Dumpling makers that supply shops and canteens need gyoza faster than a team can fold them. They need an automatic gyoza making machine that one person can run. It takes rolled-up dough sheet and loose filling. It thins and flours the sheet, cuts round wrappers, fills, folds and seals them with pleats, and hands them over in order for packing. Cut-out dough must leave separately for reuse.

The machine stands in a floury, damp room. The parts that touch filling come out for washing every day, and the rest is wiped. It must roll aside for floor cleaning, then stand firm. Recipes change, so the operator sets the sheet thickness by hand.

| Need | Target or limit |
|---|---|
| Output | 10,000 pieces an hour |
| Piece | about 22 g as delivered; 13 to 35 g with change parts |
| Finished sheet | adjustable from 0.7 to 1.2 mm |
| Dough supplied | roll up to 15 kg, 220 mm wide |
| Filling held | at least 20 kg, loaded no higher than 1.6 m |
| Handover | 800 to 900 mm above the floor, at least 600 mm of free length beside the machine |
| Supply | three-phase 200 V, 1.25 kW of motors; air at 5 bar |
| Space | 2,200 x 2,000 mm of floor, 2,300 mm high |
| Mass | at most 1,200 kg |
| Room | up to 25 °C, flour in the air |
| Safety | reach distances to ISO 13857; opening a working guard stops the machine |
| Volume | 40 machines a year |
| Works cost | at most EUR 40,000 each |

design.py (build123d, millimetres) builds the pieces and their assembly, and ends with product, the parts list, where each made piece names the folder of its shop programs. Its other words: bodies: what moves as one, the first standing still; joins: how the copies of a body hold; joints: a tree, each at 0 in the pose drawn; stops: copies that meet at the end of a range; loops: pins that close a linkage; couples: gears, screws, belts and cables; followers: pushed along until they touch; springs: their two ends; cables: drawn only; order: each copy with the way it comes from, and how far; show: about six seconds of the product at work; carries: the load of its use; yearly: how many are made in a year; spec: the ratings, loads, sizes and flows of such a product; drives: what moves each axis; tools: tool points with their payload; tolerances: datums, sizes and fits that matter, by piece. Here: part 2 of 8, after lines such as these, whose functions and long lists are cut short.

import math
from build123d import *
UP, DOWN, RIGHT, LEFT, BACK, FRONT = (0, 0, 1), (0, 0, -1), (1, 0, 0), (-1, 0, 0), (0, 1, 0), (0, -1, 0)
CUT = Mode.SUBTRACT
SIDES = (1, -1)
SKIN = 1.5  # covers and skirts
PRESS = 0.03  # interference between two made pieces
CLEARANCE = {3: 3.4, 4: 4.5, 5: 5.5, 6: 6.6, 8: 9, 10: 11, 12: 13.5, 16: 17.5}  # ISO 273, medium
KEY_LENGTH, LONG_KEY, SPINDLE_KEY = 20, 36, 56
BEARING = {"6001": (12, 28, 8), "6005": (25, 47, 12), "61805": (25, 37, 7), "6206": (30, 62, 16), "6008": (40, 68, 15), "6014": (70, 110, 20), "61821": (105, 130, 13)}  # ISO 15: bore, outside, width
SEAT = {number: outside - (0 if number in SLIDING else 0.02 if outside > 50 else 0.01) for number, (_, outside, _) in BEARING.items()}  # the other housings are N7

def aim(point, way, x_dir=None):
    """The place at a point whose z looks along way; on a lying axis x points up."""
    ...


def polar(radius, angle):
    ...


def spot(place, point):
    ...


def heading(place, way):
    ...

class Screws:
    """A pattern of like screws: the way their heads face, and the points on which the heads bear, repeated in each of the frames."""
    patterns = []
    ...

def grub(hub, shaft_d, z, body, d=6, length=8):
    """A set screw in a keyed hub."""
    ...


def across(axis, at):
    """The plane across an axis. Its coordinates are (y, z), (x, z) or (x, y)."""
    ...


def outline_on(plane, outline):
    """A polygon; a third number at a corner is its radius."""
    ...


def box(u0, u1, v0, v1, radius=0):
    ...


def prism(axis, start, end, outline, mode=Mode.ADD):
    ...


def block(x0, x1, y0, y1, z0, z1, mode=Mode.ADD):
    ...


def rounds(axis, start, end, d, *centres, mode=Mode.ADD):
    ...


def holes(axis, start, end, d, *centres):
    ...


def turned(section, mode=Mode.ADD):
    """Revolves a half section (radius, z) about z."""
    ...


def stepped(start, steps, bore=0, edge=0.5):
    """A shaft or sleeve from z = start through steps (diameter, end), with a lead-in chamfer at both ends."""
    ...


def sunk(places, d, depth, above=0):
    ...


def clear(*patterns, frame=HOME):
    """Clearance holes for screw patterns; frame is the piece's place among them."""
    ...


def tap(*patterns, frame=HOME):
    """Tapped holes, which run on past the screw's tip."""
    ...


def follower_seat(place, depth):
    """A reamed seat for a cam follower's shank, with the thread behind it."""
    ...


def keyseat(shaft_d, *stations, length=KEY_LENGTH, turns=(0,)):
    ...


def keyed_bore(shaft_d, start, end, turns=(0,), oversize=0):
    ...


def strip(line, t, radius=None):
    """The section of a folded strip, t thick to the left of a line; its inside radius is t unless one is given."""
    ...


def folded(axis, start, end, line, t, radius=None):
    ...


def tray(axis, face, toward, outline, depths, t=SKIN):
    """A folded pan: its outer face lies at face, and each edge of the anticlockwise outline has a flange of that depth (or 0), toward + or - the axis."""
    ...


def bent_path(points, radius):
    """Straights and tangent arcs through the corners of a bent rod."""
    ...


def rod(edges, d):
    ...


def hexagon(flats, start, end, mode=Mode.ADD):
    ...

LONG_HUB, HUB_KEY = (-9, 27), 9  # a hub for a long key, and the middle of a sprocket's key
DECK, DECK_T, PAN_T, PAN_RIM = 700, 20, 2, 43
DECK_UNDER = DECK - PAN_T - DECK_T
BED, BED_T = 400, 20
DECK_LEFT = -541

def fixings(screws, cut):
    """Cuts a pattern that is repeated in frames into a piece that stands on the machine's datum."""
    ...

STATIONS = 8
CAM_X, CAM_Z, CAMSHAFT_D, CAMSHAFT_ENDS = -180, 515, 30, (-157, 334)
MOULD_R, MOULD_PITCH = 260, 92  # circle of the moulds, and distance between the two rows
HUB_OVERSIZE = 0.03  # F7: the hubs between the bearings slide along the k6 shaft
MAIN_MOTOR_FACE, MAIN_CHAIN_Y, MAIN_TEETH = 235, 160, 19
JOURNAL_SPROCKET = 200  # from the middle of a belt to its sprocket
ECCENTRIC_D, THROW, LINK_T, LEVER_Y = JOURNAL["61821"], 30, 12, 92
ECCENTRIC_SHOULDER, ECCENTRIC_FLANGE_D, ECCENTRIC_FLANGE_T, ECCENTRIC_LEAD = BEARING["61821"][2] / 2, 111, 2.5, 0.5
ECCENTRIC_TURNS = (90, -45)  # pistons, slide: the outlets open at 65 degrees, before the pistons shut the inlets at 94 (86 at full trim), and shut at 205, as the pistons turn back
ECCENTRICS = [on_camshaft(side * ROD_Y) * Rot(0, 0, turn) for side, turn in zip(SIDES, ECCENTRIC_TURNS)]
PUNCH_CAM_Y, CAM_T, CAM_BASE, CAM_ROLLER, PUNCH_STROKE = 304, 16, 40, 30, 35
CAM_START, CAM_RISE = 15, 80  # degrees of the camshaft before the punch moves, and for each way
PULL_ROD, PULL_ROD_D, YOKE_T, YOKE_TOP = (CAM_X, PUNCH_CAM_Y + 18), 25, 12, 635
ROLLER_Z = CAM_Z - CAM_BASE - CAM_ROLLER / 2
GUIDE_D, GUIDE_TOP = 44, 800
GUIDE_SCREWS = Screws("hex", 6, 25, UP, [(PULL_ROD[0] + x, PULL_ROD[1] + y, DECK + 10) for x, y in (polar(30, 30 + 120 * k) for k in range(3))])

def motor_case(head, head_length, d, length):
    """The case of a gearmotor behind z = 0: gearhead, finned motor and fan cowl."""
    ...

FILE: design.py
def make_main_motor_shaft():
    with BuildPart() as shaft:
        stepped(-39.5, [(20, MAIN_MOTOR_FACE - MAIN_CHAIN_Y + 12)])
        keyseat(20, MAIN_MOTOR_FACE - MAIN_CHAIN_Y - HUB_KEY, length=LONG_KEY)
        keyseat(20, MAIN_MOTOR_FACE - JOURNAL_SPROCKET - HUB_KEY)
    return shaft.part


def make_punch_cam():
    """Harmonic rise and return. The roller lies under the shaft, on -x."""
    flank = []
    for step in range(41):
        phase, turn = math.pi * step / 20, math.radians(180 - CAM_START - CAM_RISE * step / 20)
        radius, slope = CAM_BASE + CAM_ROLLER / 2 + PUNCH_STROKE * (1 - math.cos(phase)) / 2, -PUNCH_STROKE * math.sin(phase) * 90 / CAM_RISE
        out, along = Vector(math.cos(turn), math.sin(turn)), Vector(-math.sin(turn), math.cos(turn))
        flank.append(out * radius - (out * radius - along * slope).normalized() * CAM_ROLLER / 2)
    with BuildPart() as cam:
        with BuildSketch(Plane.XY.offset(-CAM_T / 2)):
            with BuildLine():
                Spline(flank)
                ThreePointArc(flank[-1], (0, -CAM_BASE), flank[0])
            make_face()
        extrude(amount=CAM_T, dir=UP)
        keyed_bore(CAMSHAFT_D, -CAM_T, CAM_T)
        holes("x", -CAM_BASE - 5, 0, 6, (0, 0))
    return cam.part


def make_yoke():
    r = BEARING["61805"][1] / 2 + 0.15
    with BuildPart() as yoke:
        prism("y", -YOKE_T / 2, YOKE_T / 2, box(-32, 32, ROLLER_Z - CAM_Z - 18, YOKE_TOP - CAM_Z, 14))
        with BuildSketch(across("y", YOKE_T / 2)):
            with Locations((0, PUNCH_STROKE / 2)):
                SlotCenterToCenter(PUNCH_STROKE + 4, 2 * r, rotation=90)
        extrude(amount=YOKE_T, mode=CUT)
        holes("y", -YOKE_T, YOKE_T, 12, (0, ROLLER_Z - CAM_Z))
    return yoke.part


def make_pull_rod():
    length = CROSSBAR_Z - YOKE_TOP
    with BuildPart() as pull:
        stepped(0, [(PULL_ROD_D - 0.05, length)])
        holes("z", length - 33, length, 12)
    return pull.part


def make_rod_guide():
    with BuildPart() as guide:
        stepped(-15, [(GUIDE_D, 0), (76, 10), (GUIDE_D, GUIDE_TOP - DECK)], 32)
        clear(GUIDE_SCREWS, frame=Pos(*PULL_ROD, DECK))
    return guide.part


# The filler's levers, each worked by an eccentric
LEVER_X, LEVER_Z, LEVER_LOW, ROD_LENGTH, LINK_PIN = -465, 738, 223, 285, 12


def rod_end(eccentric):
    """Where an eccentric's rod meets its lever."""
    centre = spot(eccentric, (THROW, 0, 0))
    span = Vector(centre[0] - LEVER_X, centre[2] - LEVER_Z)
    turn = math.acos((LEVER_LOW ** 2 + span.length ** 2 - ROD_LENGTH ** 2) / (2 * LEVER_LOW * span.length))
    end = span.normalized().rotate(Axis.Z, -math.degrees(turn)) * LEVER_LOW
    return Vector(LEVER_X + end.X, centre[1], LEVER_Z + end.Y)


ROD_ENDS = [rod_end(place) for place in ECCENTRICS]
RODS = [aim(end, (0, side, 0), Vector(spot(place, (THROW, 0, 0))) - end) for end, place, side in zip(ROD_ENDS, ECCENTRICS, SIDES)]
LEVERS = [aim((LEVER_X, side * LEVER_Y, LEVER_Z), (0, side, 0), (LEVER_X - end.X, 0, LEVER_Z - end.Z)) for end, side in zip(ROD_ENDS, SIDES)]
LEVER_BODIES = ("piston lever", "slide lever")


def make_eccentric(stock=0):
    with BuildPart() as eccentric:  # a sealed ball bearing is pressed on, up to its flange
        rounds("z", -LINK_T / 2, ECCENTRIC_SHOULDER, ECCENTRIC_D + 2 * stock, (THROW, 0))
        chamfer(eccentric.edges().sort_by(Axis.Z)[0], ECCENTRIC_LEAD + stock)
        rounds("z", ECCENTRIC_SHOULDER, ECCENTRIC_SHOULDER + ECCENTRIC_FLANGE_T, ECCENTRIC_FLANGE_D, (THROW, 0))
        keyed_bore(CAMSHAFT_D, -LINK_T, LINK_T, [-turn for turn in ECCENTRIC_TURNS], HUB_OVERSIZE)
        holes("x", -ECCENTRIC_D / 2, 0, 6, (0, 0))
    return eccentric.part


def make_eccentric_rod():
    with BuildPart() as link:  # a big end: its load reverses, and its N7 seat keeps it on the outer ring; the bearing's C3 clearance takes both fits
        with BuildSketch(Plane.XY.offset(-LINK_T / 2)):
            with Locations((ROD_LENGTH / 2, 0)):
                SlotCenterToCenter(ROD_LENGTH, 32)
            with Locations((ROD_LENGTH, 0)):
                Circle(BEARING["61821"][1] / 2 + 9)
                Circle(SEAT["61821"] / 2, mode=CUT)
            Circle(LINK_PIN / 2 + 2, mode=CUT)
        extrude(amount=LINK_T)
    return link.part


LEVER_ROLLER, FORK, FORK_FLOOR, FORK_END = 19, 19.2, 195, 238


def make_lever(stock=0):
    with BuildPart() as lever:  # forked, so that the filler lifts out with its pistons and slide
        prism("z", -LINK_T / 2, LINK_T / 2, [(-LEVER_LOW - 14, -14, 12), (0, -20, 100), (FORK_END, -20, 6), (FORK_END, 20, 6), (0, 20, 100), (-LEVER_LOW - 14, 14, 12)])
        with BuildSketch(Plane.XY.offset(-LINK_T / 2)):
            with Locations((FORK_END, 0)):
                SlotCenterToCenter(2 * (FORK_END - FORK_FLOOR), FORK - 2 * stock)
        extrude(amount=LINK_T, mode=CUT)
        holes("z", -LINK_T, LINK_T, 24)
        holes("z", -LINK_T, LINK_T, 10, (-LEVER_LOW, 0))
    return lever.part


# ================================================================ table, pallets and rails
TABLE_R, TABLE_TOP, TABLE_UNDER, TABLE_SPIGOT = 236, 835, 815, 70
TABLE_SCREWS = Screws("cap", 8, 30, UP, [(*polar(53, 30 + 60 * k), TABLE_TOP) for k in range(6)], body="table")
PALLETS = [Rot(0, 0, 360 / STATIONS * k) * Pos(MOULD_R, 0, 0) for k in range(STATIONS)]  # x outward; the first stands at the belt
HINGE_Z, HINGE_OFFSET, HINGE_PIN = 880, 17, 6
HINGE_SEAT = HINGE_PIN - 0.02  # R7: the dowels stay in through washing
DIE_HALF, DIE_HEEL, DIE_UNDER, DIE_FACE = 87, -6, -16, 16.5  # about the hinge; the thick back makes a folded die fall open
LOBE_CENTRE, LOBE_R, POCKET_R, POCKET_DEEP, POCKET_FILLET = -12, 41, 30, 10, 5
CHEEK_T, CARRIER_TOP, SEAT_X, SEAT_PIN_Y = 8, 854, -43, 55
CRADLE, CRADLE_DEEP, CRADLE_R = 60, 7, 4  # each dumpling lies in a cradle of the middle die, whose ends hold it while the table brakes at 1.4 g
MIDDLE_HALF, MIDDLE_LIFT, STEM_D = 10.5, 23.5 + CRADLE_DEEP, 12  # raised, the cradles' floors stand 0.6 over the faces of the other dies
MIDDLE_TOP = HINGE_Z + DIE_HEEL - 0.4
STEM_LOW = TABLE_TOP - MIDDLE_LIFT - 7
RAIL_D, RAIL_ARM, FOLLOWER_D, FOLLOWER_TIP, FOLLOWER_DROP, FOLLOWER_SEAT = 10, 56, 13, 66, 10, 20
FOLD = {side: (0, 0, 25, 62, most, most, 62, 25, 0, 0) for side, most in ((-1, 90), (1, 85))}  # the dies' angle at each 15 degrees about the closer, which presses the last 5
LIFT = (0, 0, 17, MIDDLE_LIFT, MIDDLE_LIFT, 17, 0, 0)  # the middle die's lift at each 15 degrees about the belt
RAIL_STEP = 15
RAIL_UNDER = HINGE_Z - FOLLOWER_DROP - FOLLOWER_D / 2 - RAIL_D
OUTER_R, INNER_R = MOULD_R + HINGE_OFFSET + RAIL_ARM, MOULD_R - HINGE_OFFSET - RAIL_ARM
OUTER_POSTS = [polar(OUTER_R, turn) for turn in (30, 90, 150, 210, 330)]
LIFT_POSTS = [polar(MOULD_R, turn) for turn in (70, 125, 180, 235, 290)]
OUTER_POST_SCREWS, LIFT_POST_SCREWS = [Screws("cap", 8, 35, DOWN, [(*post, DECK_UNDER) for post in posts]) for posts in (OUTER_POSTS, LIFT_POSTS)]
SPIDER_Z, CENTRE_TOP, CENTRE_R, CENTRE_POST_D = RAIL_UNDER - 8, 897, 168, 40
POST_FOOT_SCREWS = Screws("cap", 8, 35, DOWN, [(side * 11, 0, BED - BED_T) for side in SIDES])
SPIDER_SCREWS = Screws("cap", 8, 20, UP, [(side * 11, 0, RAIL_UNDER) for side in SIDES])
WASHER_T = 1.6
CENTRE_SCREWS = Screws("cap", 6, 55, UP, [(*polar(130, turn), CENTRE_TOP + WASHER_T) for turn in (60, 180, 300)])


def rail_path(middle, stations, radius):
    """A ring, open opposite the middle, where it runs through stations (radius, z) that lie RAIL_STEP apart."""
    (r, z), reach = stations[0], RAIL_STEP * len(stations) / 2
    on_ring = lambda turn: Vector(*polar(r, middle + turn), z)
    corners = [(*polar(radial / math.cos(math.radians(RAIL_STEP / 2)), middle - reach + RAIL_STEP * (k + 0.5)), high) for k, (radial, high) in enumerate(stations)]
    return [Edge.make_three_point_arc(on_ring(-179.9), on_ring(-120), on_ring(-reach)), *bent_path([on_ring(-reach), *corners, on_ring(reach)], radius),
            Edge.make_three_point_arc(on_ring(reach), on_ring(120), on_ring(179.9))]


def die_rail(side):
    """The rail under the followers of the outer (1) or inner (-1) dies."""
    offsets = [Vector(RAIL_ARM, -FOLLOWER_DROP - (FOLLOWER_D + RAIL_D) / 2).rotate(Axis.Z, angle) for angle in FOLD[side]]
    return rail_path(270, [(MOULD_R + side * (HINGE_OFFSET + offset.X), HINGE_Z + offset.Y) for offset in offsets], 80 if side > 0 else 40)


def lift_rail():
    return rail_path(0, [(MOULD_R, STEM_LOW - RAIL_D / 2 + lift) for lift in LIFT], 120)


def hinge_of(pallet, side):
    """The frame of an open die: y along its hinge, x away from the mould."""
    return pallet * Pos(side * HINGE_OFFSET, 0, HINGE_Z) * Rot(0, 0, 90 - 90 * side)


def fold_at(pallet, side):
    """The angle at which a die's follower lies on its rail."""
    into, angle = hinge_of(pallet, side).inverse(), 0
    for edge in die_rail(side)[1:-1]:
        for step in range(41):
            x, y, z = spot(into, edge @ (step / 40))
            reach = (FOLLOWER_D + RAIL_D) / 2
            if abs(y) < reach and math.hypot(x, z) < FOLLOWER_TIP:
                angle = max(angle, math.degrees(math.atan2(z, x) + math.asin((FOLLOWER_DROP + math.sqrt(reach ** 2 - y ** 2)) / math.hypot(x, z))))
    return round(angle, 2)


FOLDS = {side: [fold_at(pallet, side) for pallet in PALLETS] for side in SIDES}
DIES = {side: [hinge_of(pallet, side) * Rot(0, -angle, 0) for pallet, angle in zip(PALLETS, FOLDS[side])] for side in SIDES}
LIFTS = [MIDDLE_LIFT] + [0] * (STATIONS - 1)
MIDDLES = [pallet * Pos(0, 0, CARRIER_TOP + lift) for pallet, lift in zip(PALLETS, LIFTS)]


def make_table():
    with BuildPart() as table:
        rounds("z", TABLE_UNDER, TABLE_TOP, 2 * TABLE_R)
        holes("z", TABLE_UNDER, TABLE_TOP, TABLE_SPIGOT)
        holes("z", TABLE_UNDER, TABLE_TOP, 70, *[polar(135, 22.5 + 45 * k) for k in range(STATIONS)])
        holes("z", TABLE_UNDER, TABLE_TOP, CLEARANCE[8], *[spot(pallet, (SEAT_X, 0, 0))[:2] for pallet in PALLETS])
        holes("z", TABLE_UNDER, TABLE_TOP, 10, *[spot(pallet, (SEAT_X, side * SEAT_PIN_Y, 0))[:2] for pallet in PALLETS for side in SIDES])
        clear(TABLE_SCREWS)
    return table.part


def make_thumb_screw():
    with BuildPart() as screw:
        stepped(-30, [(8, 0), (16, 12), (30, 18)])
    return screw.part


def make_carrier():
    inner, outer, high, axis = DIE_HALF + 0.5, DIE_HALF + 0.5 + CHEEK_T, CARRIER_TOP - TABLE_TOP, HINGE_Z - TABLE_TOP
    cheek = HINGE_OFFSET + 7
    with BuildPart() as carrier:
        prism("z", 0, high, [(cheek, -outer), (cheek, outer), (-cheek, outer), (SEAT_X - 14, 68, 8), (SEAT_X - 14, -68, 8), (-cheek, -outer)])
        for side in SIDES:
            block(-cheek, cheek, side * inner, side * outer, high, axis + 7)
            holes("y", side * inner, side * outer, HINGE_SEAT, (-HINGE_OFFSET, axis), (HINGE_OFFSET, axis))
        holes("z", 0, high, STEM_D + 0.1)
        holes("z", 0, high, 8, (SEAT_X, 0))
        holes("z", 0, high, 10.05, *[(SEAT_X, side * SEAT_PIN_Y) for side in SIDES])
    return carrier.part


LOBES = [(LOBE_CENTRE, side * MOULD_PITCH / 2) for side in SIDES]
PLEATS, PLEAT_D, PLEAT_DEEP = (-50, -25, 0, 25, 50), 4, 1


def die_features():
    """The two pockets, the hinge, and the follower's seat."""
    for centre in LOBES:
        with BuildPart(mode=Mode.PRIVATE) as pocket:
            turned([(0, -POCKET_DEEP), (POCKET_R, -POCKET_DEEP, POCKET_FILLET), (POCKET_R, 0), (0, 0)])
        with Locations((*centre, DIE_FACE)):
            add(pocket.part, mode=CUT)
    block(DIE_HEEL, DIE_HEEL + 2.5, -DIE_HALF, DIE_HALF, DIE_FACE - 2, DIE_FACE, CUT)  # lets the heels pass each other
    for side in SIDES:
        holes("y", side * DIE_HALF, side * (DIE_HALF - 14), HINGE_PIN + 0.1, (0, 0))
    holes("x", 4.5, LOBE_R, 8, (0, -FOLLOWER_DROP))


def make_receiving_die():
    tip = LOBE_CENTRE + LOBE_R
    with BuildPart() as die:
        prism("z", DIE_UNDER, DIE_FACE, [(DIE_HEEL, -DIE_HALF), (10, -DIE_HALF, 10), (tip + 2, 14 - DIE_HALF, 14), (tip + 2, -16, 5), (FOLLOWER_SEAT, -12, 5),
                                         (FOLLOWER_SEAT, 12, 5), (tip + 2, 16, 5), (tip + 2, DIE_HALF - 14, 14), (10, DIE_HALF, 10), (DIE_HEEL, DIE_HALF)])
        die_features()
    return die.part


def make_pressing_die():
    with BuildPart() as die:
        with BuildSketch(Plane.XY.offset(DIE_UNDER)):
            with Locations(*LOBES):
                Circle(LOBE_R)
            Polygon((DIE_HEEL, -DIE_HALF), (6, -DIE_HALF), (6, -30), (FOLLOWER_SEAT, -30), (FOLLOWER_SEAT, 30), (6, 30), (6, DIE_HALF), (DIE_HEEL, DIE_HALF), align=None)
            Polygon((DIE_HEEL, -2 * DIE_HALF), (DIE_HEEL, 2 * DIE_HALF), (-2 * LOBE_R, 2 * DIE_HALF), (-2 * LOBE_R, -2 * DIE_HALF), align=None, mode=CUT)
            fillet([corner for corner in vertices() if abs(corner.X - FOLLOWER_SEAT) < 1e-3 or (abs(corner.X - 6) < 1e-3 and abs(corner.Y) < DIE_HALF - 1)], 4.5)
        extrude(amount=DIE_FACE - DIE_UNDER)
        die_features()
        with Locations(*[Pos(*centre, DIE_FACE + PLEAT_D / 2 - PLEAT_DEEP) * Rot(0, 0, turn) * Pos(POCKET_R + 9, 0, 0) * Rot(0, 90, 0) for centre in LOBES for turn in PLEATS]):
            Cylinder(PLEAT_D / 2, 30, mode=CUT)  # they crimp the pleats
    return die.part


def make_die_follower():
    with BuildPart() as follower:  # its spigot is knurled
        stepped(-14, [(8 + PRESS, 0), (FOLLOWER_D, FOLLOWER_TIP - FOLLOWER_SEAT)])
    return follower.part


def make_middle_die():
    high = MIDDLE_TOP - CARRIER_TOP
    with BuildPart() as die:
        block(-MIDDLE_HALF, MIDDLE_HALF, 0.5 - DIE_HALF, DIE_HALF - 0.5, 0, high)
        for _, y in LOBES:  # open to the side, where the ejector pushes the dumpling out
            prism("x", -MIDDLE_HALF, MIDDLE_HALF, box(y - CRADLE / 2, y + CRADLE / 2, high - CRADLE_DEEP, high + CRADLE_DEEP, CRADLE_R), CUT)
        holes("z", 0, 16, 8)
    return die.part


def make_lift_stem():
    low = STEM_LOW - CARRIER_TOP
    with BuildPart() as stem:  # its spigot is knurled
        stepped(low, [(20, low + 6), (STEM_D, 0), (8 + PRESS, 13)], edge=1)
    return stem.part


def make_rail(path):
    with BuildPart() as rail:
        rod(path, RAIL_D)
    return rail.part


def make_outer_rail():
    return make_rail(die_rail(1))


def make_inner_rail():
    return make_rail(die_rail(-1))


def make_lift_rail():
    return make_rail(lift_rail())


def make_rail_post(top):
    with BuildPart() as post:
        rounds("z", 0, top - DECK, 16)
        holes("z", 0, 18, 8)
    return post.part


def make_outer_post():
    return make_rail_post(RAIL_UNDER)


def make_lift_post():
    return make_rail_post(STEM_LOW - RAIL_D)


def make_centre_post():
    with BuildPart() as post:
        rounds("z", BED, SPIDER_Z, CENTRE_POST_D)
        tap(POST_FOOT_SCREWS, SPIDER_SCREWS)
    return post.part


def make_spider():
    with BuildPart() as spider:
        with BuildSketch(Plane.XY.offset(SPIDER_Z)):
            Circle(CENTRE_R - 20)
            with Locations(*[Rot(0, 0, turn) * Pos(INNER_R - 19, 0) for turn in (0, 90, 180, 270)]):
                Rectangle(50, 24)
        extrude(amount=RAIL_UNDER - SPIDER_Z)
        clear(SPIDER_SCREWS)
        tap(CENTRE_SCREWS, EJECTOR_SCREWS)
    return spider.part


STAY_T, STAY_TOP, OPENER_ARM_T, OPENER_LOW = 10, 952, 6, 920
OPENER = Rot(0, 0, 285) * Pos(MOULD_R, 0, 0)  # y runs with the table
STAY_SCREWS = Screws("cap", 6, 16, UP, [(0, y, STAY_TOP + OPENER_ARM_T) for y in (-180, -204)])

OPENER_SCREWS = Screws("hex", 6, 25, UP, [spot(OPENER, (-2, y, STAY_TOP + OPENER_ARM_T)) for y in (-4, 26)])


def make_rail_stay():
    back, nose = -CENTRE_R - 3, RAIL_D / 2 - (MOULD_R - HINGE_OFFSET - FOLLOWER_DROP - (FOLLOWER_D + RAIL_D) / 2)
    with BuildPart() as stay:
        prism("x", -STAY_T / 2, STAY_T / 2, [(back, RAIL_UNDER), (back, STAY_TOP), (nose, STAY_TOP), (nose, 926, 3), (-192, 912, 10), (-192, RAIL_UNDER)])
        tap(STAY_SCREWS)
    return stay.part


def make_opener_arm():
    far = [spot(OPENER, (x, y, 0))[:2] for x, y in ((14, -18), (14, 38), (-18, 38))]
    with BuildPart() as arm:
        prism("z", STAY_TOP, STAY_TOP + OPENER_ARM_T, [(*corner, 6) for corner in ((-12, -CENTRE_R - 2), (-12, -216), *far, (14, -CENTRE_R - 2))])
        clear(STAY_SCREWS, OPENER_SCREWS)
    return arm.part


def make_die_opener():
    with BuildPart() as plough:
        prism("z", OPENER_LOW, STAY_TOP, [(-3, -48, 4), (15, -14, 40), (35, 44, 6), (-40, 38, 6), (-19, -14, 40)])
        tap(OPENER_SCREWS, frame=OPENER)
    return plough.part


def make_centre_cover():
    with BuildPart() as cover:
        rounds("z", RAIL_UNDER, CENTRE_TOP, 2 * CENTRE_R)
        holes("z", RAIL_UNDER, RAIL_UNDER + 10, 42)
        clear(CENTRE_SCREWS, EJECTOR_SCREWS)
    return cover.part


def make_washer():
    with BuildPart() as washer:
        rounds("z", 0, WASHER_T, 12)
        holes("z", 0, WASHER_T, 6.4)
    return washer.part


# ================================================================ ejector and closer: air cylinders
CYLINDER_WIDE, CYLINDER_HIGH, CYLINDER_PLATE, GUIDE_ROD = 84, 36, 13, 27
EJECTOR_STROKE, CLOSER_STROKE, CLOSER_PRESS, CLOSER_LEAN = 100, 50, 47, 35
EJECTOR_LENGTH, CLOSER_LENGTH = EJECTOR_STROKE + 40, CLOSER_STROKE + 32
RISER_TOP = CENTRE_TOP + 10  # the ejector's bar passes over the ends of the cradles, and its heads through them
EJECTOR = aim((25, 0, RISER_TOP + CYLINDER_HIGH / 2), RIGHT, BACK)
EJECTOR_BAR_X, EJECTOR_BAR_T, EJECTOR_FACE = 25 + EJECTOR_LENGTH + CYLINDER_PLATE, 6, 228
EJECTOR_LOW, EJECTOR_TOP, EJECTOR_HALF, EJECTOR_Z = CENTRE_TOP + 2, CENTRE_TOP + 34, CRADLE / 2 - CRADLE_R, EJECTOR.position.Z
EJECTOR_HEAD_Z = (EJECTOR_LOW + EJECTOR_TOP) / 2
EJECTOR_SCREWS = Screws("cap", 5, 100, UP, [(x, side * 13, RISER_TOP + CYLINDER_HIGH) for x in (70, 135) for side in SIDES])
EJECTOR_BAR_SCREWS = Screws("hex", 5, 16, RIGHT, [(EJECTOR_BAR_X + EJECTOR_BAR_T, side * 8, EJECTOR_Z) for side in SIDES], body="ejector")
EJECTOR_HEAD_SCREWS = Screws("hex", 5, 16, LEFT, [(EJECTOR_BAR_X, side * y, EJECTOR_HEAD_Z) for side in SIDES for y in (48, 63)], body="ejector")
CLOSER = Pos(0, -420, 734) * Rot(-CLOSER_LEAN, 0, 0)
CLOSER_AXIS = heading(CLOSER, UP)
ARM_T, PAD_LOW, PAD_TOP = 6, 852, 867
# The die pushes back across the slanted stroke with up to 224 N. A rail on the closer's arm takes that, in a carriage that stands still, and the cylinder only pushes
CLOSER_HALF, CLOSER_PORT_Z, CLOSER_JOINT, CLOSER_BACK, BRACKET_HALF, GUIDE_MOUNT_T = 18, (14, 70), 108, -28, 46, 5
GUIDE_RAIL, GUIDE_HIGH, CARRIAGE, CARRIAGE_HOLES = (15, 33, 143), 28, (34, 82, 143), 26  # profile rail guide, size 15 (ISO 12090-1): wide, from z, to z
CARRIAGE_BACK = CLOSER_BACK - GUIDE_HIGH
PAD_FACE = -(MOULD_R + HINGE_OFFSET - DIE_UNDER) - CLOSER_PRESS * CLOSER_AXIS[1]  # it shuts the dies to 1 mm, on two layers of 0.7, with 3 mm of stroke in hand
CLOSER_FOOT_SCREWS = Screws("hex", 8, 25, UP, [(side * 30, -325, DECK + 8) for side in SIDES])
CLOSER_SCREWS = Screws("hex", 6, 20, DOWN, [(side * 13, 0, -8) for side in SIDES], [CLOSER])
GUIDE_RAIL_SCREWS = Screws("button", 5, 12, BACK, [(0, CLOSER_BACK + ARM_T, z) for z in (68, 128)], [CLOSER], "closer")
CARRIAGE_SCREWS = Screws("button", 4, 10, FRONT, [(x * CARRIAGE_HOLES / 2, CARRIAGE_BACK - GUIDE_MOUNT_T, (sum(CARRIAGE[1:]) + z * CARRIAGE_HOLES) / 2) for x in SIDES for z in SIDES], [CLOSER])
PAD_SCREWS = Screws("hex", 5, 16, UP, [(side * 9, PAD_FACE - 18, PAD_TOP + ARM_T) for side in SIDES], body="closer")
EJECTOR_CYLINDER = "guided air cylinder 20 x 100, 157 N at 5 bar, with reed switches"
CLOSER_CYLINDER = "compact air cylinder 20 x 50, 157 N at 5 bar, with floating joint and reed switches"
CLOSER_GUIDE = "stainless profile rail guide 15, rail 110 tapped from below, sealed carriage, 100 N m"


def cylinder_body(length):
    prism("z", 0, length, box(-CYLINDER_WIDE / 2, CYLINDER_WIDE / 2, -CYLINDER_HIGH / 2, CYLINDER_HIGH / 2, 4))
    holes("z", 16, length, 12.1, (-GUIDE_ROD, 0), (0, 0), (GUIDE_ROD, 0))
    for side in SIDES:
        block(side * 22, side * 26, CYLINDER_HIGH / 2 - 3, CYLINDER_HIGH / 2, 0, length, CUT)  # switch grooves
    rounds("x", -CYLINDER_WIDE / 2 - 14, -CYLINDER_WIDE / 2, 12, (0, 10), (0, length - 12))  # push-in fittings


def cylinder_rods(length):
    prism("z", length + 1, length + CYLINDER_PLATE, box(-40, 40, -15, 15, 3))
    rounds("z", 16, length + 1, 12, (-GUIDE_ROD, 0), (0, 0), (GUIDE_ROD, 0))


def make_ejector_riser():
    with BuildPart() as riser:
        block(55, 150, -20, 20, CENTRE_TOP, RISER_TOP)
        clear(EJECTOR_SCREWS)
    return riser.part


def make_ejector_cylinder():
    with BuildPart() as body:
        cylinder_body(EJECTOR_LENGTH)
        clear(EJECTOR_SCREWS, frame=EJECTOR)
    return body.part


def make_ejector_rods():
    with BuildPart() as rods:
        cylinder_rods(EJECTOR_LENGTH)
        tap(EJECTOR_BAR_SCREWS, frame=EJECTOR)
    return rods.part


def make_ejector_bar():
    with BuildPart() as bar:
        prism("x", EJECTOR_BAR_X, EJECTOR_BAR_X + EJECTOR_BAR_T, box(-72, 72, RISER_TOP + 1, RISER_TOP + 34, 4))
        clear(EJECTOR_BAR_SCREWS, EJECTOR_HEAD_SCREWS)
    return bar.part


EJECTOR_HEADS = [aim((EJECTOR_BAR_X + EJECTOR_BAR_T, side * MOULD_PITCH / 2, EJECTOR_HEAD_Z), (0, 0, side)) for side in SIDES]


def make_ejector_head():
    deep, half = EJECTOR_FACE - EJECTOR_BAR_X - EJECTOR_BAR_T, (EJECTOR_TOP - EJECTOR_LOW) / 2
    with BuildPart() as head:
        prism("z", -half, half, [(0, -EJECTOR_HALF), (deep + 4, -EJECTOR_HALF, 3), (deep - 2, 0, 80), (deep + 4, EJECTOR_HALF, 3), (0, EJECTOR_HALF)])
        tap(EJECTOR_HEAD_SCREWS, frame=EJECTOR_HEADS[0])
    return head.part


def make_closer_bracket():
    tip = Vector(spot(CLOSER, (0, -24, 0))[1:])
    knee = tip.X + (tip.Y - DECK - 8) / math.tan(math.radians(CLOSER_LEAN))
    with BuildPart() as bracket:
        folded("x", -BRACKET_HALF, BRACKET_HALF, [(-305, DECK + 8), (knee, DECK + 8), (tip.X, tip.Y)], 8)
        clear(CLOSER_FOOT_SCREWS)
        fixings(CLOSER_SCREWS, clear)
    return bracket.part


def make_closer_cylinder():
    with BuildPart() as body:
        prism("z", 0, CLOSER_LENGTH, box(-CLOSER_HALF, CLOSER_HALF, -CLOSER_HALF, CLOSER_HALF, 4))
        holes("z", 16, CLOSER_LENGTH, 10.1)
        rounds("x", CLOSER_HALF, CLOSER_HALF + 14, 12, *[(0, z) for z in CLOSER_PORT_Z])  # push-in fittings
        tap(CLOSER_SCREWS)
    return body.part


def make_closer_rod():
    with BuildPart() as piston_rod:  # with its floating joint
        stepped(16, [(10, CLOSER_LENGTH + 4), (18, CLOSER_JOINT), (8, CLOSER_JOINT + 16)])
    return piston_rod.part


def make_closer_lug():
    with BuildPart() as lug:
        block(-15, 15, CLOSER_BACK + ARM_T, 12, CLOSER_JOINT, CLOSER_JOINT + ARM_T)
        holes("z", CLOSER_JOINT, CLOSER_JOINT + ARM_T, CLEARANCE[8])
    return lug.part


def make_guide_rail():
    wide, start, end = GUIDE_RAIL
    with BuildPart() as rail:
        block(-wide / 2, wide / 2, CLOSER_BACK - wide, CLOSER_BACK, start, end)
        for side in SIDES:
            block(side * (wide / 2 - 2), side * wide, CLOSER_BACK - 10, CLOSER_BACK - 5, start, end, CUT)  # raceways
        tap(GUIDE_RAIL_SCREWS)
    return rail.part


def make_guide_carriage():
    (wide, start, end), rail = CARRIAGE, GUIDE_RAIL[0]
    with BuildPart() as carriage:
        block(-wide / 2, wide / 2, CARRIAGE_BACK, CLOSER_BACK - 4.3, start, end)
        block(-rail / 2 - 0.05, rail / 2 + 0.05, CLOSER_BACK - rail - 0.05, CLOSER_BACK, start, end, CUT)
        for side in SIDES:
            block(side * (rail / 2 - 1.95), side * rail, CLOSER_BACK - 9.95, CLOSER_BACK - 5.05, start, end)  # its rows of balls
        tap(CARRIAGE_SCREWS)
    return carriage.part


def make_guide_mount():
    half, back, (_, start, end) = BRACKET_HALF + GUIDE_MOUNT_T, CARRIAGE_BACK - GUIDE_MOUNT_T, CARRIAGE
    with BuildPart() as mount:  # its legs are welded to the edges of the bracket
        folded("z", -8, end, [(-half, 16), (-half, back), (half, back), (half, 16)], GUIDE_MOUNT_T)
        prism("x", -half, half, [(back, -8), (-24, -8), (back + 16, start), (back, start)], CUT)
        prism("x", -half, half, [(16, 26), (16, end), (back + 24, end), (-12, CLOSER_PORT_Z[1])], CUT)
        holes("x", -half, half, 16, (0, CLOSER_PORT_Z[0]))  # for a hose
        clear(CARRIAGE_SCREWS)
    return mount.part


def make_closer_arm():
    heel = Vector(spot(CLOSER, (0, CLOSER_BACK, GUIDE_RAIL[1]))[1:])
    elbow = heel.X + (PAD_TOP + ARM_T - heel.Y) * math.tan(math.radians(CLOSER_LEAN))
    with BuildPart() as arm:
        folded("x", -18, 18, [(PAD_FACE - 8, PAD_TOP + ARM_T), (elbow, PAD_TOP + ARM_T), (heel.X, heel.Y)], ARM_T)
        fixings(GUIDE_RAIL_SCREWS, clear)
        clear(PAD_SCREWS)
    return arm.part


def make_closer_pad():
    relief = PAD_FACE - (FOLLOWER_DROP + FOLLOWER_D / 2 + DIE_UNDER)
    with BuildPart() as pad:  # its middle meets the follower, and its face lands flat on the back of the die
        prism("z", PAD_LOW, PAD_TOP, box(-68, 68, PAD_FACE - 28, PAD_FACE, 5))
        block(-14, 14, relief, PAD_FACE, PAD_LOW, PAD_TOP, CUT)
        tap(PAD_SCREWS)
    return pad.part


# ================================================================ filler
STAND_IN, STAND_T, FILLER_LOW, FILLER_TOP, FILLER_BACK, FILLER_FRONT = 104, 16, 926, 1006, -410, -232
HOPPER_X, BORE_D, BORE_Z, PISTON_TIP, PISTON_LENGTH = -315, 25, 962, -334, 125
OUTLET_X, OUTLET = -268, (16, 24, 6)  # a port of 353 mm2 under each bore, which the slide uncovers wholly: long, wide, corner
LEDGE, LEDGE_UNDER, BLOCK_PLAY = 124, FILLER_TOP - 12, 0.3  # the block lies by two ledges on the stands, and the hopper's knobs clamp the manifold down onto it
AUGER_JOURNAL, AUGER_BUSH = 16, (22, 14)  # the auger's foot runs in a bush in the block
PISTON_SEAL, SEAL_CORD, SEAL_GROOVE, FRONT_SEAL, FRONT_SEAL_DEEP = 60, 3, 4, 30, 2.3  # O-rings, squeezed 17% on the pistons and 23% between faces
BORE_LEAD = (1.5, 30)  # a cone leads the pistons' rings into the bores: how far it opens, and its angle
MANIFOLD_SEAL, SEAT_SEAL = (48, 72, 30), 95  # the rings round the manifold's slot (half width, half length, corner), and round the seat's bore
STEADY_D, STEADY_TIP = 20, -236  # a rod between the pistons, guided through the whole block, takes the lever's one-sided push
SLIDE_T, SLIDE_HALF, SLIDE_EDGE, SLIDE_PIN_Z = 8, 84, -231.5, 936
FILLER_COVER_TOP, FILLER_COVER_HALF, FILLER_COVER_BACK, FILLER_COVER_FRONT = 1040, 212, -680, -356
STAND_MID = STAND_IN + STAND_T / 2
ROWS = [side * MOULD_PITCH / 2 for side in SIDES]


def lever_x(lever, z):
    way = heading(lever, RIGHT)
    return LEVER_X + (z - LEVER_Z) * way[0] / way[2]


CROSSHEAD_X, SLIDE_PIN_X = lever_x(LEVERS[0], BORE_Z), lever_x(LEVERS[1], SLIDE_PIN_Z)
STAND_BOLTS = Screws("hex", 8, 35, DOWN, [(x, side * STAND_MID, DECK_UNDER) for x in (-372, -412) for side in SIDES])
STAND_TIE = (-640, 960)
STAND_SCREWS = [Screws("cap", 8, 30, (0, side, 0), [(x, side * (STAND_IN + STAND_T), z) for x, z in ((LEVER_X, LEVER_Z), STAND_TIE)]) for side in SIDES]
GIB_SCREWS = Screws("cap", 5, 25, DOWN, [(x, side * 95, FILLER_LOW - 14) for x in (-365, -250) for side in SIDES])
FRONT_KNOBS = [aim((FILLER_FRONT + 10, side * 84, BORE_Z + 14), RIGHT) for side in SIDES]
LUG_SCREWS = Screws("hex", 5, 16, DOWN, [(SLIDE_PIN_X + side * 13, -75, FILLER_LOW - SLIDE_T) for side in SIDES], body="dosing slide")
MANIFOLD_TOP, SEAT_TOP, HOPPER_LOW, HOPPER_RIM, HOPPER_R, THROAT_D = 1026, 1046, 1056, 1460, 272, 86
HOPPER_KNOBS = [Pos(HOPPER_X, side * STAND_MID, HOPPER_LOW) for side in SIDES]
FILLER_COVER_SCREWS = Screws("button", 6, 12, UP, [(x, side * STAND_MID, FILLER_COVER_TOP) for x in (-650, -432) for side in SIDES])
FILLER_FLOOR_SCREWS = Screws("button", 6, 16, UP, [(DECK_LEFT + 12, side * y, DECK + PAN_T) for side in SIDES for y in (145, 195)])
GRIP = 110  # black handles, between their screws
COVER_GRIPS = [Pos(-500, side * 155, FILLER_COVER_TOP) for side in SIDES]
COVER_GRIP_SCREWS = Screws("button", 6, 12, DOWN, [(side * GRIP / 2, 0, -SKIN) for side in SIDES], COVER_GRIPS)


def make_filler_stand():
    top = FILLER_COVER_TOP - SKIN
    with BuildPart() as stand:
        prism("y", STAND_IN, STAND_IN + STAND_T, [(-540, DECK), (-337, DECK), (-337, FILLER_LOW, 20), (-262, FILLER_LOW, 5), (-262, LEDGE_UNDER, 5), (FILLER_BACK - 4, LEDGE_UNDER, 3), (FILLER_BACK - 4, top, 5),
                                                  (-668, top, 5), (-668, 800, 20)])
        clear(STAND_SCREWS[0])
        tap(STAND_BOLTS, FILLER_COVER_SCREWS)
        holes("z", LEDGE_UNDER - 30, LEDGE_UNDER, 10, (HOPPER_X, STAND_MID))
        holes("y", STAND_IN, STAND_IN + STAND_T, CLEARANCE[8], *[(COLUMN_PLATE_X - 6, z) for z in COLUMN_TIES])
    return stand.part


def make_lever_shaft():
    shoulder = LEVER_Y - LINK_T / 2 - 0.2
    with BuildPart() as shaft:  # also the stand's rear tie
        stepped(-STAND_IN, [(19.96, -shoulder), (28, shoulder), (19.96, STAND_IN)])
        for side in SIDES:
            holes("z", side * STAND_IN, side * (STAND_IN - 19), 8)
    return shaft.part


def make_filler_block():
    long, wide, corner = OUTLET
    with BuildPart() as body:  # with lid, cover and hopper off it lifts straight off the studs for washing
        block(FILLER_BACK, FILLER_FRONT, BLOCK_PLAY - STAND_IN, STAND_IN - BLOCK_PLAY, FILLER_LOW, LEDGE_UNDER)
        block(FILLER_BACK, FILLER_FRONT, -LEDGE, LEDGE, LEDGE_UNDER, FILLER_TOP)
        holes("z", LEDGE_UNDER, FILLER_TOP, STUD_FIT, *[(HOPPER_X, side * STAND_MID) for side in SIDES])
        holes("z", FILLER_TOP - AUGER_BUSH[1] - 2, FILLER_TOP, AUGER_BUSH[0], (HOPPER_X, 0))
        holes("x", FILLER_BACK, FILLER_FRONT, BORE_D, *[(y, BORE_Z) for y in ROWS])
        holes("z", BORE_Z, FILLER_TOP, BORE_D - 2, *[(HOPPER_X, y) for y in ROWS])  # inlets
        for y in ROWS:
            prism("z", FILLER_LOW, BORE_Z, box(OUTLET_X - long / 2, OUTLET_X + long / 2, y - wide / 2, y + wide / 2, corner), CUT)
        holes("x", FILLER_BACK, FILLER_FRONT, STEADY_D, (0, BORE_Z))
        tap(GIB_SCREWS)
        sunk(FRONT_KNOBS, 8, 35)
        with Locations(*[aim((FILLER_BACK, y, BORE_Z), RIGHT) for y in ROWS]):
            Cone(BORE_D / 2 + BORE_LEAD[0], BORE_D / 2, BORE_LEAD[0] / math.tan(math.radians(BORE_LEAD[1])), align=(Align.CENTER, Align.CENTER, Align.MIN), mode=CUT)
    return body.part


def make_filler_front():
    with BuildPart() as plate:
        prism("x", FILLER_FRONT, FILLER_FRONT + 10, box(BLOCK_PLAY - STAND_IN, STAND_IN - BLOCK_PLAY, FILLER_LOW + 4, FILLER_TOP, 4))
        sunk(FRONT_KNOBS, 10, 10)
        holes("x", FILLER_FRONT, FILLER_FRONT + 10, STEADY_D + 2, (0, BORE_Z))
        middle = (FRONT_SEAL + SEAL_CORD) / 2
        with BuildSketch(across("x", FILLER_FRONT)):
            with Locations(*[(y, BORE_Z) for y in ROWS]):
                Circle(middle + SEAL_GROOVE / 2)
                Circle(middle - SEAL_GROOVE / 2, mode=CUT)
        extrude(amount=FRONT_SEAL_DEEP, mode=CUT)
    return plate.part


def make_gib():
    with BuildPart() as gib:
        prism("x", -75, 75, [(-23, 0), (8, 0), (8, 14), (SLIDE_HALF - 95 + 0.15, 14), (SLIDE_HALF - 95 + 0.15, 13.9 - SLIDE_T), (-23, 13.9 - SLIDE_T)])
        holes("z", 0, 14, CLEARANCE[5], (-57.5, 0), (57.5, 0))
    return gib.part


def make_dosing_slide():
    top = FILLER_LOW - 0.05
    with BuildPart() as slide:
        prism("y", -SLIDE_HALF, SLIDE_HALF, [(SLIDE_PIN_X - 24, FILLER_LOW - SLIDE_T), (SLIDE_EDGE - 6.95, FILLER_LOW - SLIDE_T), (SLIDE_EDGE, top - 1), (SLIDE_EDGE, top), (SLIDE_PIN_X - 24, top)])  # its bevel cuts the portion off
        clear(LUG_SCREWS)
    return slide.part


def make_slide_lug():
    with BuildPart() as lug:
        block(-20, 20, -9, 11, 0, 20)
        follower_seat(aim((0, -9, SLIDE_PIN_Z - FILLER_LOW + 0.05), FRONT), 20)
        holes("z", 0, 20, 5, (-13, 0), (13, 0))
    return lug.part


def make_crosshead():
    with BuildPart() as bar:
        block(-10, 10, -62, 84, -12, 12)
        holes("x", -10, 10, CLEARANCE[10], *[(y, 0) for y in ROWS])
        follower_seat(aim((0, 84, 0), BACK), 26)
        holes("x", -10, 10, 16, (0, 0))
    return bar.part


def make_steady():
    with BuildPart() as steady:
        stepped(-20, [(16 + PRESS, 0), (STEADY_D - 0.08, round(STEADY_TIP - CROSSHEAD_X - 10))], edge=1)
    return steady.part


def make_piston():
    # It passes its inlet by 30 mm, which is 15 cm3; with what leaves as the ports change over, 17 cm3 for a dumpling of 22 g. The dose screw trims that by 2 cm3 each way.
    # Other sizes, from 13 to 35 g, take change parts: a block with other bores, its pistons, and other dies.
    with BuildPart() as piston:
        stepped(-PISTON_LENGTH, [(BORE_D - 0.15, -PISTON_SEAL - SEAL_GROOVE / 2), (BORE_D - 5, SEAL_GROOVE / 2 - PISTON_SEAL), (BORE_D - 0.15, 0)], edge=1)
        holes("z", -PISTON_LENGTH, 26 - PISTON_LENGTH, 10)
    return piston.part


STUD_FIT = 10.2  # the studs locate block, manifold and seat


def hopper_plate(low, high):
    prism("z", low, high, box(HOPPER_X - 60, HOPPER_X + 60, -132, 132, 4))
    holes("z", low, high, STUD_FIT, *[(HOPPER_X, side * STAND_MID) for side in SIDES])


def manifold_ring(grow):
    """The line of the manifold's O-rings, or one beside it."""
    x, y, corner = [size + grow for size in MANIFOLD_SEAL]
    return box(HOPPER_X - x, HOPPER_X + x, -y, y, corner)


def make_manifold_seal():
    path = outline_on(Plane.XY, manifold_ring(0)).wire()
    with BuildPart() as seal:
        with BuildSketch(Plane(path @ 0, z_dir=path % 0)) as cord:
            Circle(SEAL_CORD / 2)
        sweep(cord.sketch, path)
    return seal.part


def make_manifold(grooved=True):
    with BuildPart() as plate:
        hopper_plate(FILLER_TOP, MANIFOLD_TOP)
        prism("z", FILLER_TOP, MANIFOLD_TOP, box(HOPPER_X - 26, HOPPER_X + 26, -64, 64, 18), CUT)
        for z in (FILLER_TOP, MANIFOLD_TOP - FRONT_SEAL_DEEP) if grooved else ():
            outer, inner = [outline_on(across("z", z), manifold_ring(side * SEAL_GROOVE / 2)) for side in SIDES]
            extrude(outer - inner, amount=FRONT_SEAL_DEEP, dir=UP, mode=CUT)
    return plate.part


def make_hopper_seat():
    with BuildPart() as plate:
        hopper_plate(MANIFOLD_TOP, SEAT_TOP)
        holes("z", SEAT_TOP - FRONT_SEAL_DEEP, SEAT_TOP, SEAT_SEAL + SEAL_CORD + SEAL_GROOVE, (HOPPER_X, 0))
        rounds("z", SEAT_TOP - FRONT_SEAL_DEEP, SEAT_TOP, SEAT_SEAL + SEAL_CORD - SEAL_GROOVE, (HOPPER_X, 0))
        holes("z", MANIFOLD_TOP, SEAT_TOP, AUGER_D + 2, (HOPPER_X, 0))
    return plate.part


def make_hopper_flange():
    reaches = {-1: 130, 1: HOPPER_SWITCH.position.Y + 12}
    with BuildPart() as flange:
        prism("z", SEAT_TOP, HOPPER_LOW, [(HOPPER_X + x * half, y * reach, 6) for x, y in ((1, -1), (1, 1), (-1, 1), (-1, -1)) for half, reach in ((18, reaches[y]), (18, 78), (58, 78))[::-x * y]])
        holes("z", SEAT_TOP, HOPPER_LOW, CLEARANCE[10], *[(HOPPER_X, side * STAND_MID) for side in SIDES])
        holes("z", SEAT_TOP, HOPPER_LOW, THROAT_D, (HOPPER_X, 0))
    return flange.part


HOPPER_T, HOPPER_FOOT, HOPPER_BEND, HOPPER_LIP = 2, 54, 6, 8
HOPPER_LINE = [(THROAT_D / 2, 0), (HOPPER_FOOT, 0), *[(r, HOPPER_RIM - HOPPER_LOW - HOPPER_T) for r in (HOPPER_R - HOPPER_LIP, HOPPER_R)]]


def make_hopper():
    with BuildPart() as hopper:
        turned(strip(HOPPER_LINE, HOPPER_T, HOPPER_BEND))
    return hopper.part


GRID_Z, GRID_T, GRID_HOLE, GRID_RINGS = 1403, 3, 40, ((55, 7), (101, 13), (148, 20), (196, 26))  # rings of holes: radius, number
GRID_COLLAR = Pos(HOPPER_X, 0, GRID_Z + GRID_T + 2)
GRID_GRUB = grub(GRID_COLLAR, 15, 6, "screw", 6, 6)


def make_hopper_grid():
    (r0, z0), (r1, z1) = HOPPER_LINE[1:3]
    slope = (r1 - r0) / (z1 - z0)
    with BuildPart() as grid:  # it lies in the cone, 120 over the stirrers (ISO 13857), and a collar keeps it on the screw's shaft
        with BuildSketch():
            Circle(r0 + slope * (GRID_Z - HOPPER_LOW) - HOPPER_T * math.hypot(1, slope))
            Circle(SCREW_D / 2 + 1, mode=CUT)
            for radius, count in GRID_RINGS:
                with PolarLocations(radius, count):
                    Circle(GRID_HOLE / 2, mode=CUT)
        extrude(amount=GRID_T)
    return grid.part


def make_grid_collar():
    with BuildPart() as collar:
        stepped(0, [(25, 12)], SCREW_D)
        holes("x", -12.5, 0, 6, (0, 6))
    return collar.part


def make_filler_cover():
    half = FILLER_COVER_HALF
    with BuildPart() as cover:
        folded("x", FILLER_COVER_BACK, FILLER_COVER_FRONT, [(half, DECK + 3), (half, FILLER_COVER_TOP), (-half, FILLER_COVER_TOP), (-half, DECK + 3)], SKIN)
        prism("z", FILLER_COVER_TOP - SKIN, FILLER_COVER_TOP, box(-382, -340, -140, 140, 5), CUT)
        clear(FILLER_COVER_SCREWS)
        fixings(COVER_GRIP_SCREWS, clear)
    return cover.part


def make_filler_cover_back():
    with BuildPart() as plate:
        prism("x", FILLER_COVER_BACK - SKIN, FILLER_COVER_BACK, box(-FILLER_COVER_HALF, FILLER_COVER_HALF, DECK + 3, FILLER_COVER_TOP, 2 * SKIN))
    return plate.part


def make_filler_floor():
    half, edge = FILLER_COVER_HALF - SKIN, DECK_LEFT - 2 * PAN_T
    with BuildPart() as floor:  # closes the cover from below, where it overhangs the deck
        prism("z", DECK, DECK + PAN_T, box(FILLER_COVER_BACK, DECK_LEFT + 24, -half, half, 3))
        prism("z", DECK, DECK + PAN_T, box(edge, 0, -STAND_IN - STAND_T - 3, STAND_IN + STAND_T + 3, 3), CUT)
        clear(FILLER_FLOOR_SCREWS)
    return floor.part


def make_grip():
    with BuildPart() as grip:
        prism("y", -9, 9, [(-GRIP / 2 - 11, 0), (10 - GRIP / 2, 0), (14 - GRIP / 2, 29, 6), (GRIP / 2 - 14, 29, 6), (GRIP / 2 - 10, 0), (GRIP / 2 + 11, 0), (GRIP / 2, 37, 10), (-GRIP / 2, 37, 10)])
        holes("z", 0, 14, 6, (-GRIP / 2, 0), (GRIP / 2, 0))
        holes("z", 22, 37, 10, (-GRIP / 2, 0), (GRIP / 2, 0))  # sockets over its inserts
    return grip.part


# ================================================================ column, arm and filling screw
COLUMN_REACH, ARM_TURN, COLUMN_D, COLUMN_BORE, COLUMN_LOW = 372, -101, 50, 40, 702
ARM_UNDER, ARM_TOP, ARM_HALF, ARM_WALL, ARM_NOSE, ARM_TAIL = 1704, 1774, 70, 6, -50, 418
ARM_WAY_X, STOP_WAY_Z = 110, ARM_UNDER - 80  # where the cables of the screw motor and the stop button come out
ARM = Pos(HOPPER_X, 0, 0) * Rot(0, 0, ARM_TURN)  # x runs from the screw to the column
COLUMN = spot(ARM, (COLUMN_REACH, 0, 0))[:2]
COLUMN_PLATE_X, COLUMN_PLATE_T, CLAMP_T, CLAMP_LEVELS, COLUMN_TIES = -341, 12, 34, (704, 856), (790, 860)
CLAMP_FACE = COLUMN_PLATE_X - COLUMN_PLATE_T
COLUMN_PLATE_BOLTS = Screws("hex", 8, 35, DOWN, [(COLUMN_PLATE_X - 6, y, DECK_UNDER) for y in (-280, -170)])
COLUMN_TIE_BOLTS = Screws("cap", 8, 30, BACK, [(COLUMN_PLATE_X - 6, -STAND_IN, z) for z in COLUMN_TIES])
CLAMP_BOLTS = Screws("hex", 8, 25, RIGHT, [(COLUMN_PLATE_X, y, z + CLAMP_T / 2) for z in CLAMP_LEVELS for y in (-342, -308)])
COLUMN_DOG = aim((COLUMN[0], COLUMN[1] - COLUMN_D / 2, CLAMP_LEVELS[1] + CLAMP_T / 2), FRONT)  # its point sets the column's swing and height, and so centres the auger
DOG_D, DOG_LONG = 7, 5
COLUMN_LEVER, COLUMN_LEVER_D, COLUMN_LEVER_BEND = [(0, 0, -16), (0, 0, 22), (90, 0, 22)], 10, 18
HEAD_T, ARM_END_T = 10, 5
HEAD_SCREWS = Screws("hex", 8, 16, DOWN, [(COLUMN_REACH + x * 32, y * 45, ARM_UNDER - HEAD_T) for x in SIDES for y in SIDES], [ARM])
HUB_SCREWS = Screws("cap", 6, 16, DOWN, [(*polar(40, 45 + 90 * k), ARM_UNDER - 10) for k in range(4)], [ARM])
SCREW_MOTOR_SCREWS = Screws("cap", 6, 16, UP, [(*polar(52, 45 + 90 * k), ARM_TOP + 10) for k in range(4)], [ARM])
HOOD_BACK, HOOD_LOW, HOOD_TOP, HOOD_NOSE, HOOD_CORNER, ARM_LID_TOP = 138, 1756, 1984, -72, 8, 1795
HOOD_SLOT, HOOD_SLOT_PITCH = 6, 9  # the screw motor's own fan draws air in through the hood's top, and drives it out through the nose
HOOD_INLET_D, HOOD_INLETS, HOOD_OUTLET_LONG, HOOD_OUTLET_Z, HOOD_OUTLETS = 80, 9, 34, 1815, 22
HOOD_SCREWS = [Screws("button", 5, 8, (0, side, 0), [(x, side * (ARM_HALF + SKIN), ARM_TOP - 11) for x in (ARM_TAIL - 24,)], [ARM]) for side in SIDES]
NOSE_SCREWS = [Screws("button", 5, 8, (0, side, 0), [(ARM_NOSE + 8, side * (ARM_HALF + SKIN), ARM_UNDER + 35)], [ARM]) for side in SIDES]
STOP_BOX = ARM * Pos(COLUMN_REACH - 22, -88, ARM_UNDER - HEAD_T)
STOP_BOX_SCREWS = Screws("button", 5, 20, UP, [(side * 40, -4, HEAD_T) for side in SIDES], [STOP_BOX])
SCREW_D, SLEEVE_LOW, SLEEVE_TOP, HUB_LOW, SCREW_BEARING_Z = 15, 1507, 1625, 1631, 1650
SEAL_CAP_T = 3
SEAL_CAP_SCREWS = Screws("cap", 3, 12, DOWN, [(*polar(27.2, 90 * k), HUB_LOW - SEAL_CAP_T) for k in range(4)], [ARM])
SHAFT_TOP, SPINDLE_END = 1537, 1594  # with both pins drawn the sleeve slides down the shaft, and screw and hopper lift out through this gap
AUGER_LOW, AUGER_D, AUGER_ROOT, AUGER_LEAD, AUGER_FLIGHT, AUGER_LENGTH, AUGER_FOOT = 1030, 80, 32, 36, 5, 108, 36
SLEEVE_D, SLEEVE_PINS, SCREW_KEY_Z = 29.5, (SLEEVE_LOW + 14, SLEEVE_TOP - 18), ARM_TOP - 27
SCREW_SEAL, SCREW_BEARING_TOP = (30, 7), SCREW_BEARING_Z + BEARING["6005"][2]  # the auger thrusts upward, 1.3 kN at most: from the spindle's collar through the bearing into the hub's shoulder
SHAFT_CLIP, BORE_CLIP = (23.9, 1.3, 1.2), (49.5, 1.85, 1.75)  # DIN 471 25 and DIN 472 47, which carry its weight: groove's diameter and width, ring's thickness
SCREW_GEARMOTOR = "three-phase gear motor 200 V 100 W, 1:50, 30 rpm, 25 N m, 90 mm flange, shaft 15"


def make_column_plate():
    with BuildPart() as plate:
        prism("x", CLAMP_FACE, COLUMN_PLATE_X, box(-398, -STAND_IN - STAND_T, DECK, CLAMP_LEVELS[1] + CLAMP_T))
        clear(CLAMP_BOLTS)
        tap(COLUMN_PLATE_BOLTS, COLUMN_TIE_BOLTS)
    return plate.part


def make_column_clamp():
    with BuildPart() as clamp:  # the lever stands on its front, where it swings clear of the deck
        block(COLUMN[0] - 32, CLAMP_FACE, COLUMN[1] - 42, -294, 0, CLAMP_T)
        holes("z", 0, CLAMP_T, COLUMN_D + 0.1, COLUMN)
        holes("y", COLUMN[1] - 42, COLUMN[1], COLUMN_LEVER_D, (COLUMN[0], CLAMP_T / 2))
        tap(CLAMP_BOLTS, frame=Pos(0, 0, CLAMP_LEVELS[0]))
    return clamp.part


def make_column_lever():
    with BuildPart() as lever:
        rod(bent_path(COLUMN_LEVER, COLUMN_LEVER_BEND), COLUMN_LEVER_D)
    return lever.part


def make_column():
    with BuildPart() as column:
        rounds("z", COLUMN_LOW, ARM_UNDER - HEAD_T, COLUMN_D)
        holes("z", COLUMN_LOW, ARM_UNDER, COLUMN_BORE)
        holes("x", 0, COLUMN_D, 16, (0, ARM_UNDER - 48))
        holes("y", -COLUMN_D, 0, SMALL_WAY_D, (0, STOP_WAY_Z))
        sunk([(ARM * Pos(COLUMN_REACH, 0, 0)).inverse() * COLUMN_DOG], DOG_D, 2 * DOG_LONG, 1)
    return column.part


def make_dog_screw():
    with BuildPart() as screw:
        stepped(-DOG_LONG, [(DOG_D - 0.1, 0), (10, 15)])
        hexagon(5, 10, 15, CUT)
    return screw.part

def make_column_head():
    with BuildPart() as head:
        prism("z", ARM_UNDER - HEAD_T, ARM_UNDER, box(COLUMN_REACH - 74, ARM_TAIL, -108, 64, 6))
        holes("z", ARM_UNDER - HEAD_T, ARM_UNDER, 20, (COLUMN_REACH, 0))
        clear(HEAD_SCREWS)
        sunk([ARM.inverse() * place for place in STOP_BOX_SCREWS.places], CLEARANCE[5], HEAD_T)
    return head.part


def make_arm():
    with BuildPart() as arm:
        prism("x", ARM_NOSE, ARM_TAIL, box(-ARM_HALF, ARM_HALF, ARM_UNDER, ARM_TOP, 2))
        prism("x", ARM_NOSE, ARM_TAIL, box(ARM_WALL - ARM_HALF, ARM_HALF - ARM_WALL, ARM_UNDER + ARM_WALL, ARM_TOP - ARM_WALL), CUT)
        holes("z", ARM_UNDER, ARM_TOP, 25, (0, 0))
        holes("z", ARM_TOP - ARM_WALL, ARM_TOP, ARM_WAY_D, (ARM_WAY_X, 0))
        tap(HEAD_SCREWS, HUB_SCREWS, SCREW_MOTOR_SCREWS, *HOOD_SCREWS, *NOSE_SCREWS)
    return arm.part


def make_arm_end():
    with BuildPart() as plate:
        prism("x", ARM_TAIL, ARM_TAIL + ARM_END_T, box(-ARM_HALF, ARM_HALF, ARM_UNDER, ARM_TOP, 2))
        holes("x", ARM_TAIL, ARM_TAIL + ARM_END_T, 16, (0, ARM_UNDER + 32))
    return plate.part


def make_gland():
    with BuildPart() as gland:
        hexagon(22, 0, 6)
        hexagon(21, 12, 24)
        stepped(-8, [(16, 0), (19, 30)], edge=2)
        holes("z", -8, 30, 10)
    return gland.part


GLANDS = [ARM * aim(point, RIGHT) for point in ((ARM_TAIL + ARM_END_T, 0, ARM_UNDER + 32), (COLUMN_REACH + COLUMN_D / 2, 0, ARM_UNDER - 48))]


def make_arm_lid():
    deep = ARM_LID_TOP - HOOD_LOW
    with BuildPart() as lid:
        tray("z", ARM_LID_TOP, -1, box(HOOD_BACK + 0.5, ARM_TAIL + ARM_END_T + SKIN, -ARM_HALF - SKIN, ARM_HALF + SKIN), (deep, deep, deep, 0))
        clear(*HOOD_SCREWS)
    return lid.part


def make_hood_front():
    half, low = ARM_HALF + SKIN, ARM_UNDER + 2
    with BuildPart() as hood:
        folded("z", low, HOOD_TOP, [(ARM_NOSE + 18, half), (ARM_NOSE - 6, half), (HOOD_NOSE, 30), (HOOD_NOSE, -30), (ARM_NOSE - 6, -half), (ARM_NOSE + 18, -half)], SKIN, HOOD_CORNER)
        clear(*NOSE_SCREWS)
        with BuildSketch(across("x", HOOD_NOSE)):
            with Locations((0, HOOD_OUTLET_Z)):
                with GridLocations(0, HOOD_SLOT_PITCH, 1, HOOD_OUTLETS):
                    SlotOverall(HOOD_OUTLET_LONG, HOOD_SLOT)
        extrude(amount=SKIN, mode=CUT)
    return hood.part


def hood_side(side):
    half = side * (ARM_HALF + SKIN)
    with BuildPart() as hood:
        folded("z", ARM_TOP, HOOD_TOP, [(ARM_NOSE + 18, half), (HOOD_BACK, half), (HOOD_BACK, 0)][::-side], SKIN, HOOD_CORNER)
    return hood.part


def make_hood_side():
    return hood_side(1)


def make_hood_top():
    half = ARM_HALF + SKIN
    with BuildPart() as top:
        prism("z", HOOD_TOP, HOOD_TOP + 2, [(*corner, HOOD_CORNER + SKIN) for corner in ((HOOD_BACK, half), (ARM_NOSE - 6, half), (HOOD_NOSE, 30), (HOOD_NOSE, -30), (ARM_NOSE - 6, -half), (HOOD_BACK, -half))])
        with BuildSketch(across("z", HOOD_TOP)):  # over the motor's fan cowl
            for row in GridLocations(0, HOOD_SLOT_PITCH, 1, HOOD_INLETS).local_locations:
                with Locations(row):
                    SlotOverall(round(math.sqrt(HOOD_INLET_D ** 2 - (2 * row.position.Y) ** 2)), HOOD_SLOT)
        extrude(amount=2, mode=CUT)
    return top.part


def make_screw_motor():
    with BuildPart() as motor:
        motor_case(66, 65, 88, 200)
        prism("z", -10, 0, box(-45, 45, -45, 45, 6))
        holes("z", -40, 0, SCREW_D + 0.4)
        clear(SCREW_MOTOR_SCREWS, frame=aim((0, 0, ARM_TOP), DOWN))
    return motor.part


def make_screw_motor_shaft():
    with BuildPart() as shaft:
        stepped(-39.5, [(SCREW_D, 39)])
        keyseat(SCREW_D, ARM_TOP - SCREW_KEY_Z)
    return shaft.part


def make_screw_hub():
    high, seat, shoulder, bore = ARM_UNDER - HUB_LOW, SCREW_BEARING_Z - HUB_LOW, SCREW_BEARING_TOP - HUB_LOW, SEAT["6005"] / 2
    with BuildPart() as hub:
        turned([(bore + 0.5, 0), (30, 0), (31, 1), (31, high - 10), (48, high - 10), (48, high), (bore - 2.5, high), (bore - 2.5, shoulder), (bore, shoulder), (bore, 0.5)])
        holes("z", seat - BORE_CLIP[1], seat, BORE_CLIP[0])
        clear(HUB_SCREWS, frame=Pos(0, 0, HUB_LOW))
        tap(SEAL_CAP_SCREWS, frame=Pos(0, 0, HUB_LOW))
    return hub.part


def make_seal_cap():
    with BuildPart() as cap:
        rounds("z", -SEAL_CAP_T, 0, 66)
        holes("z", -SEAL_CAP_T, 0, SCREW_SEAL[0] + 4)
        clear(SEAL_CAP_SCREWS, frame=Pos(0, 0, HUB_LOW))
    return cap.part
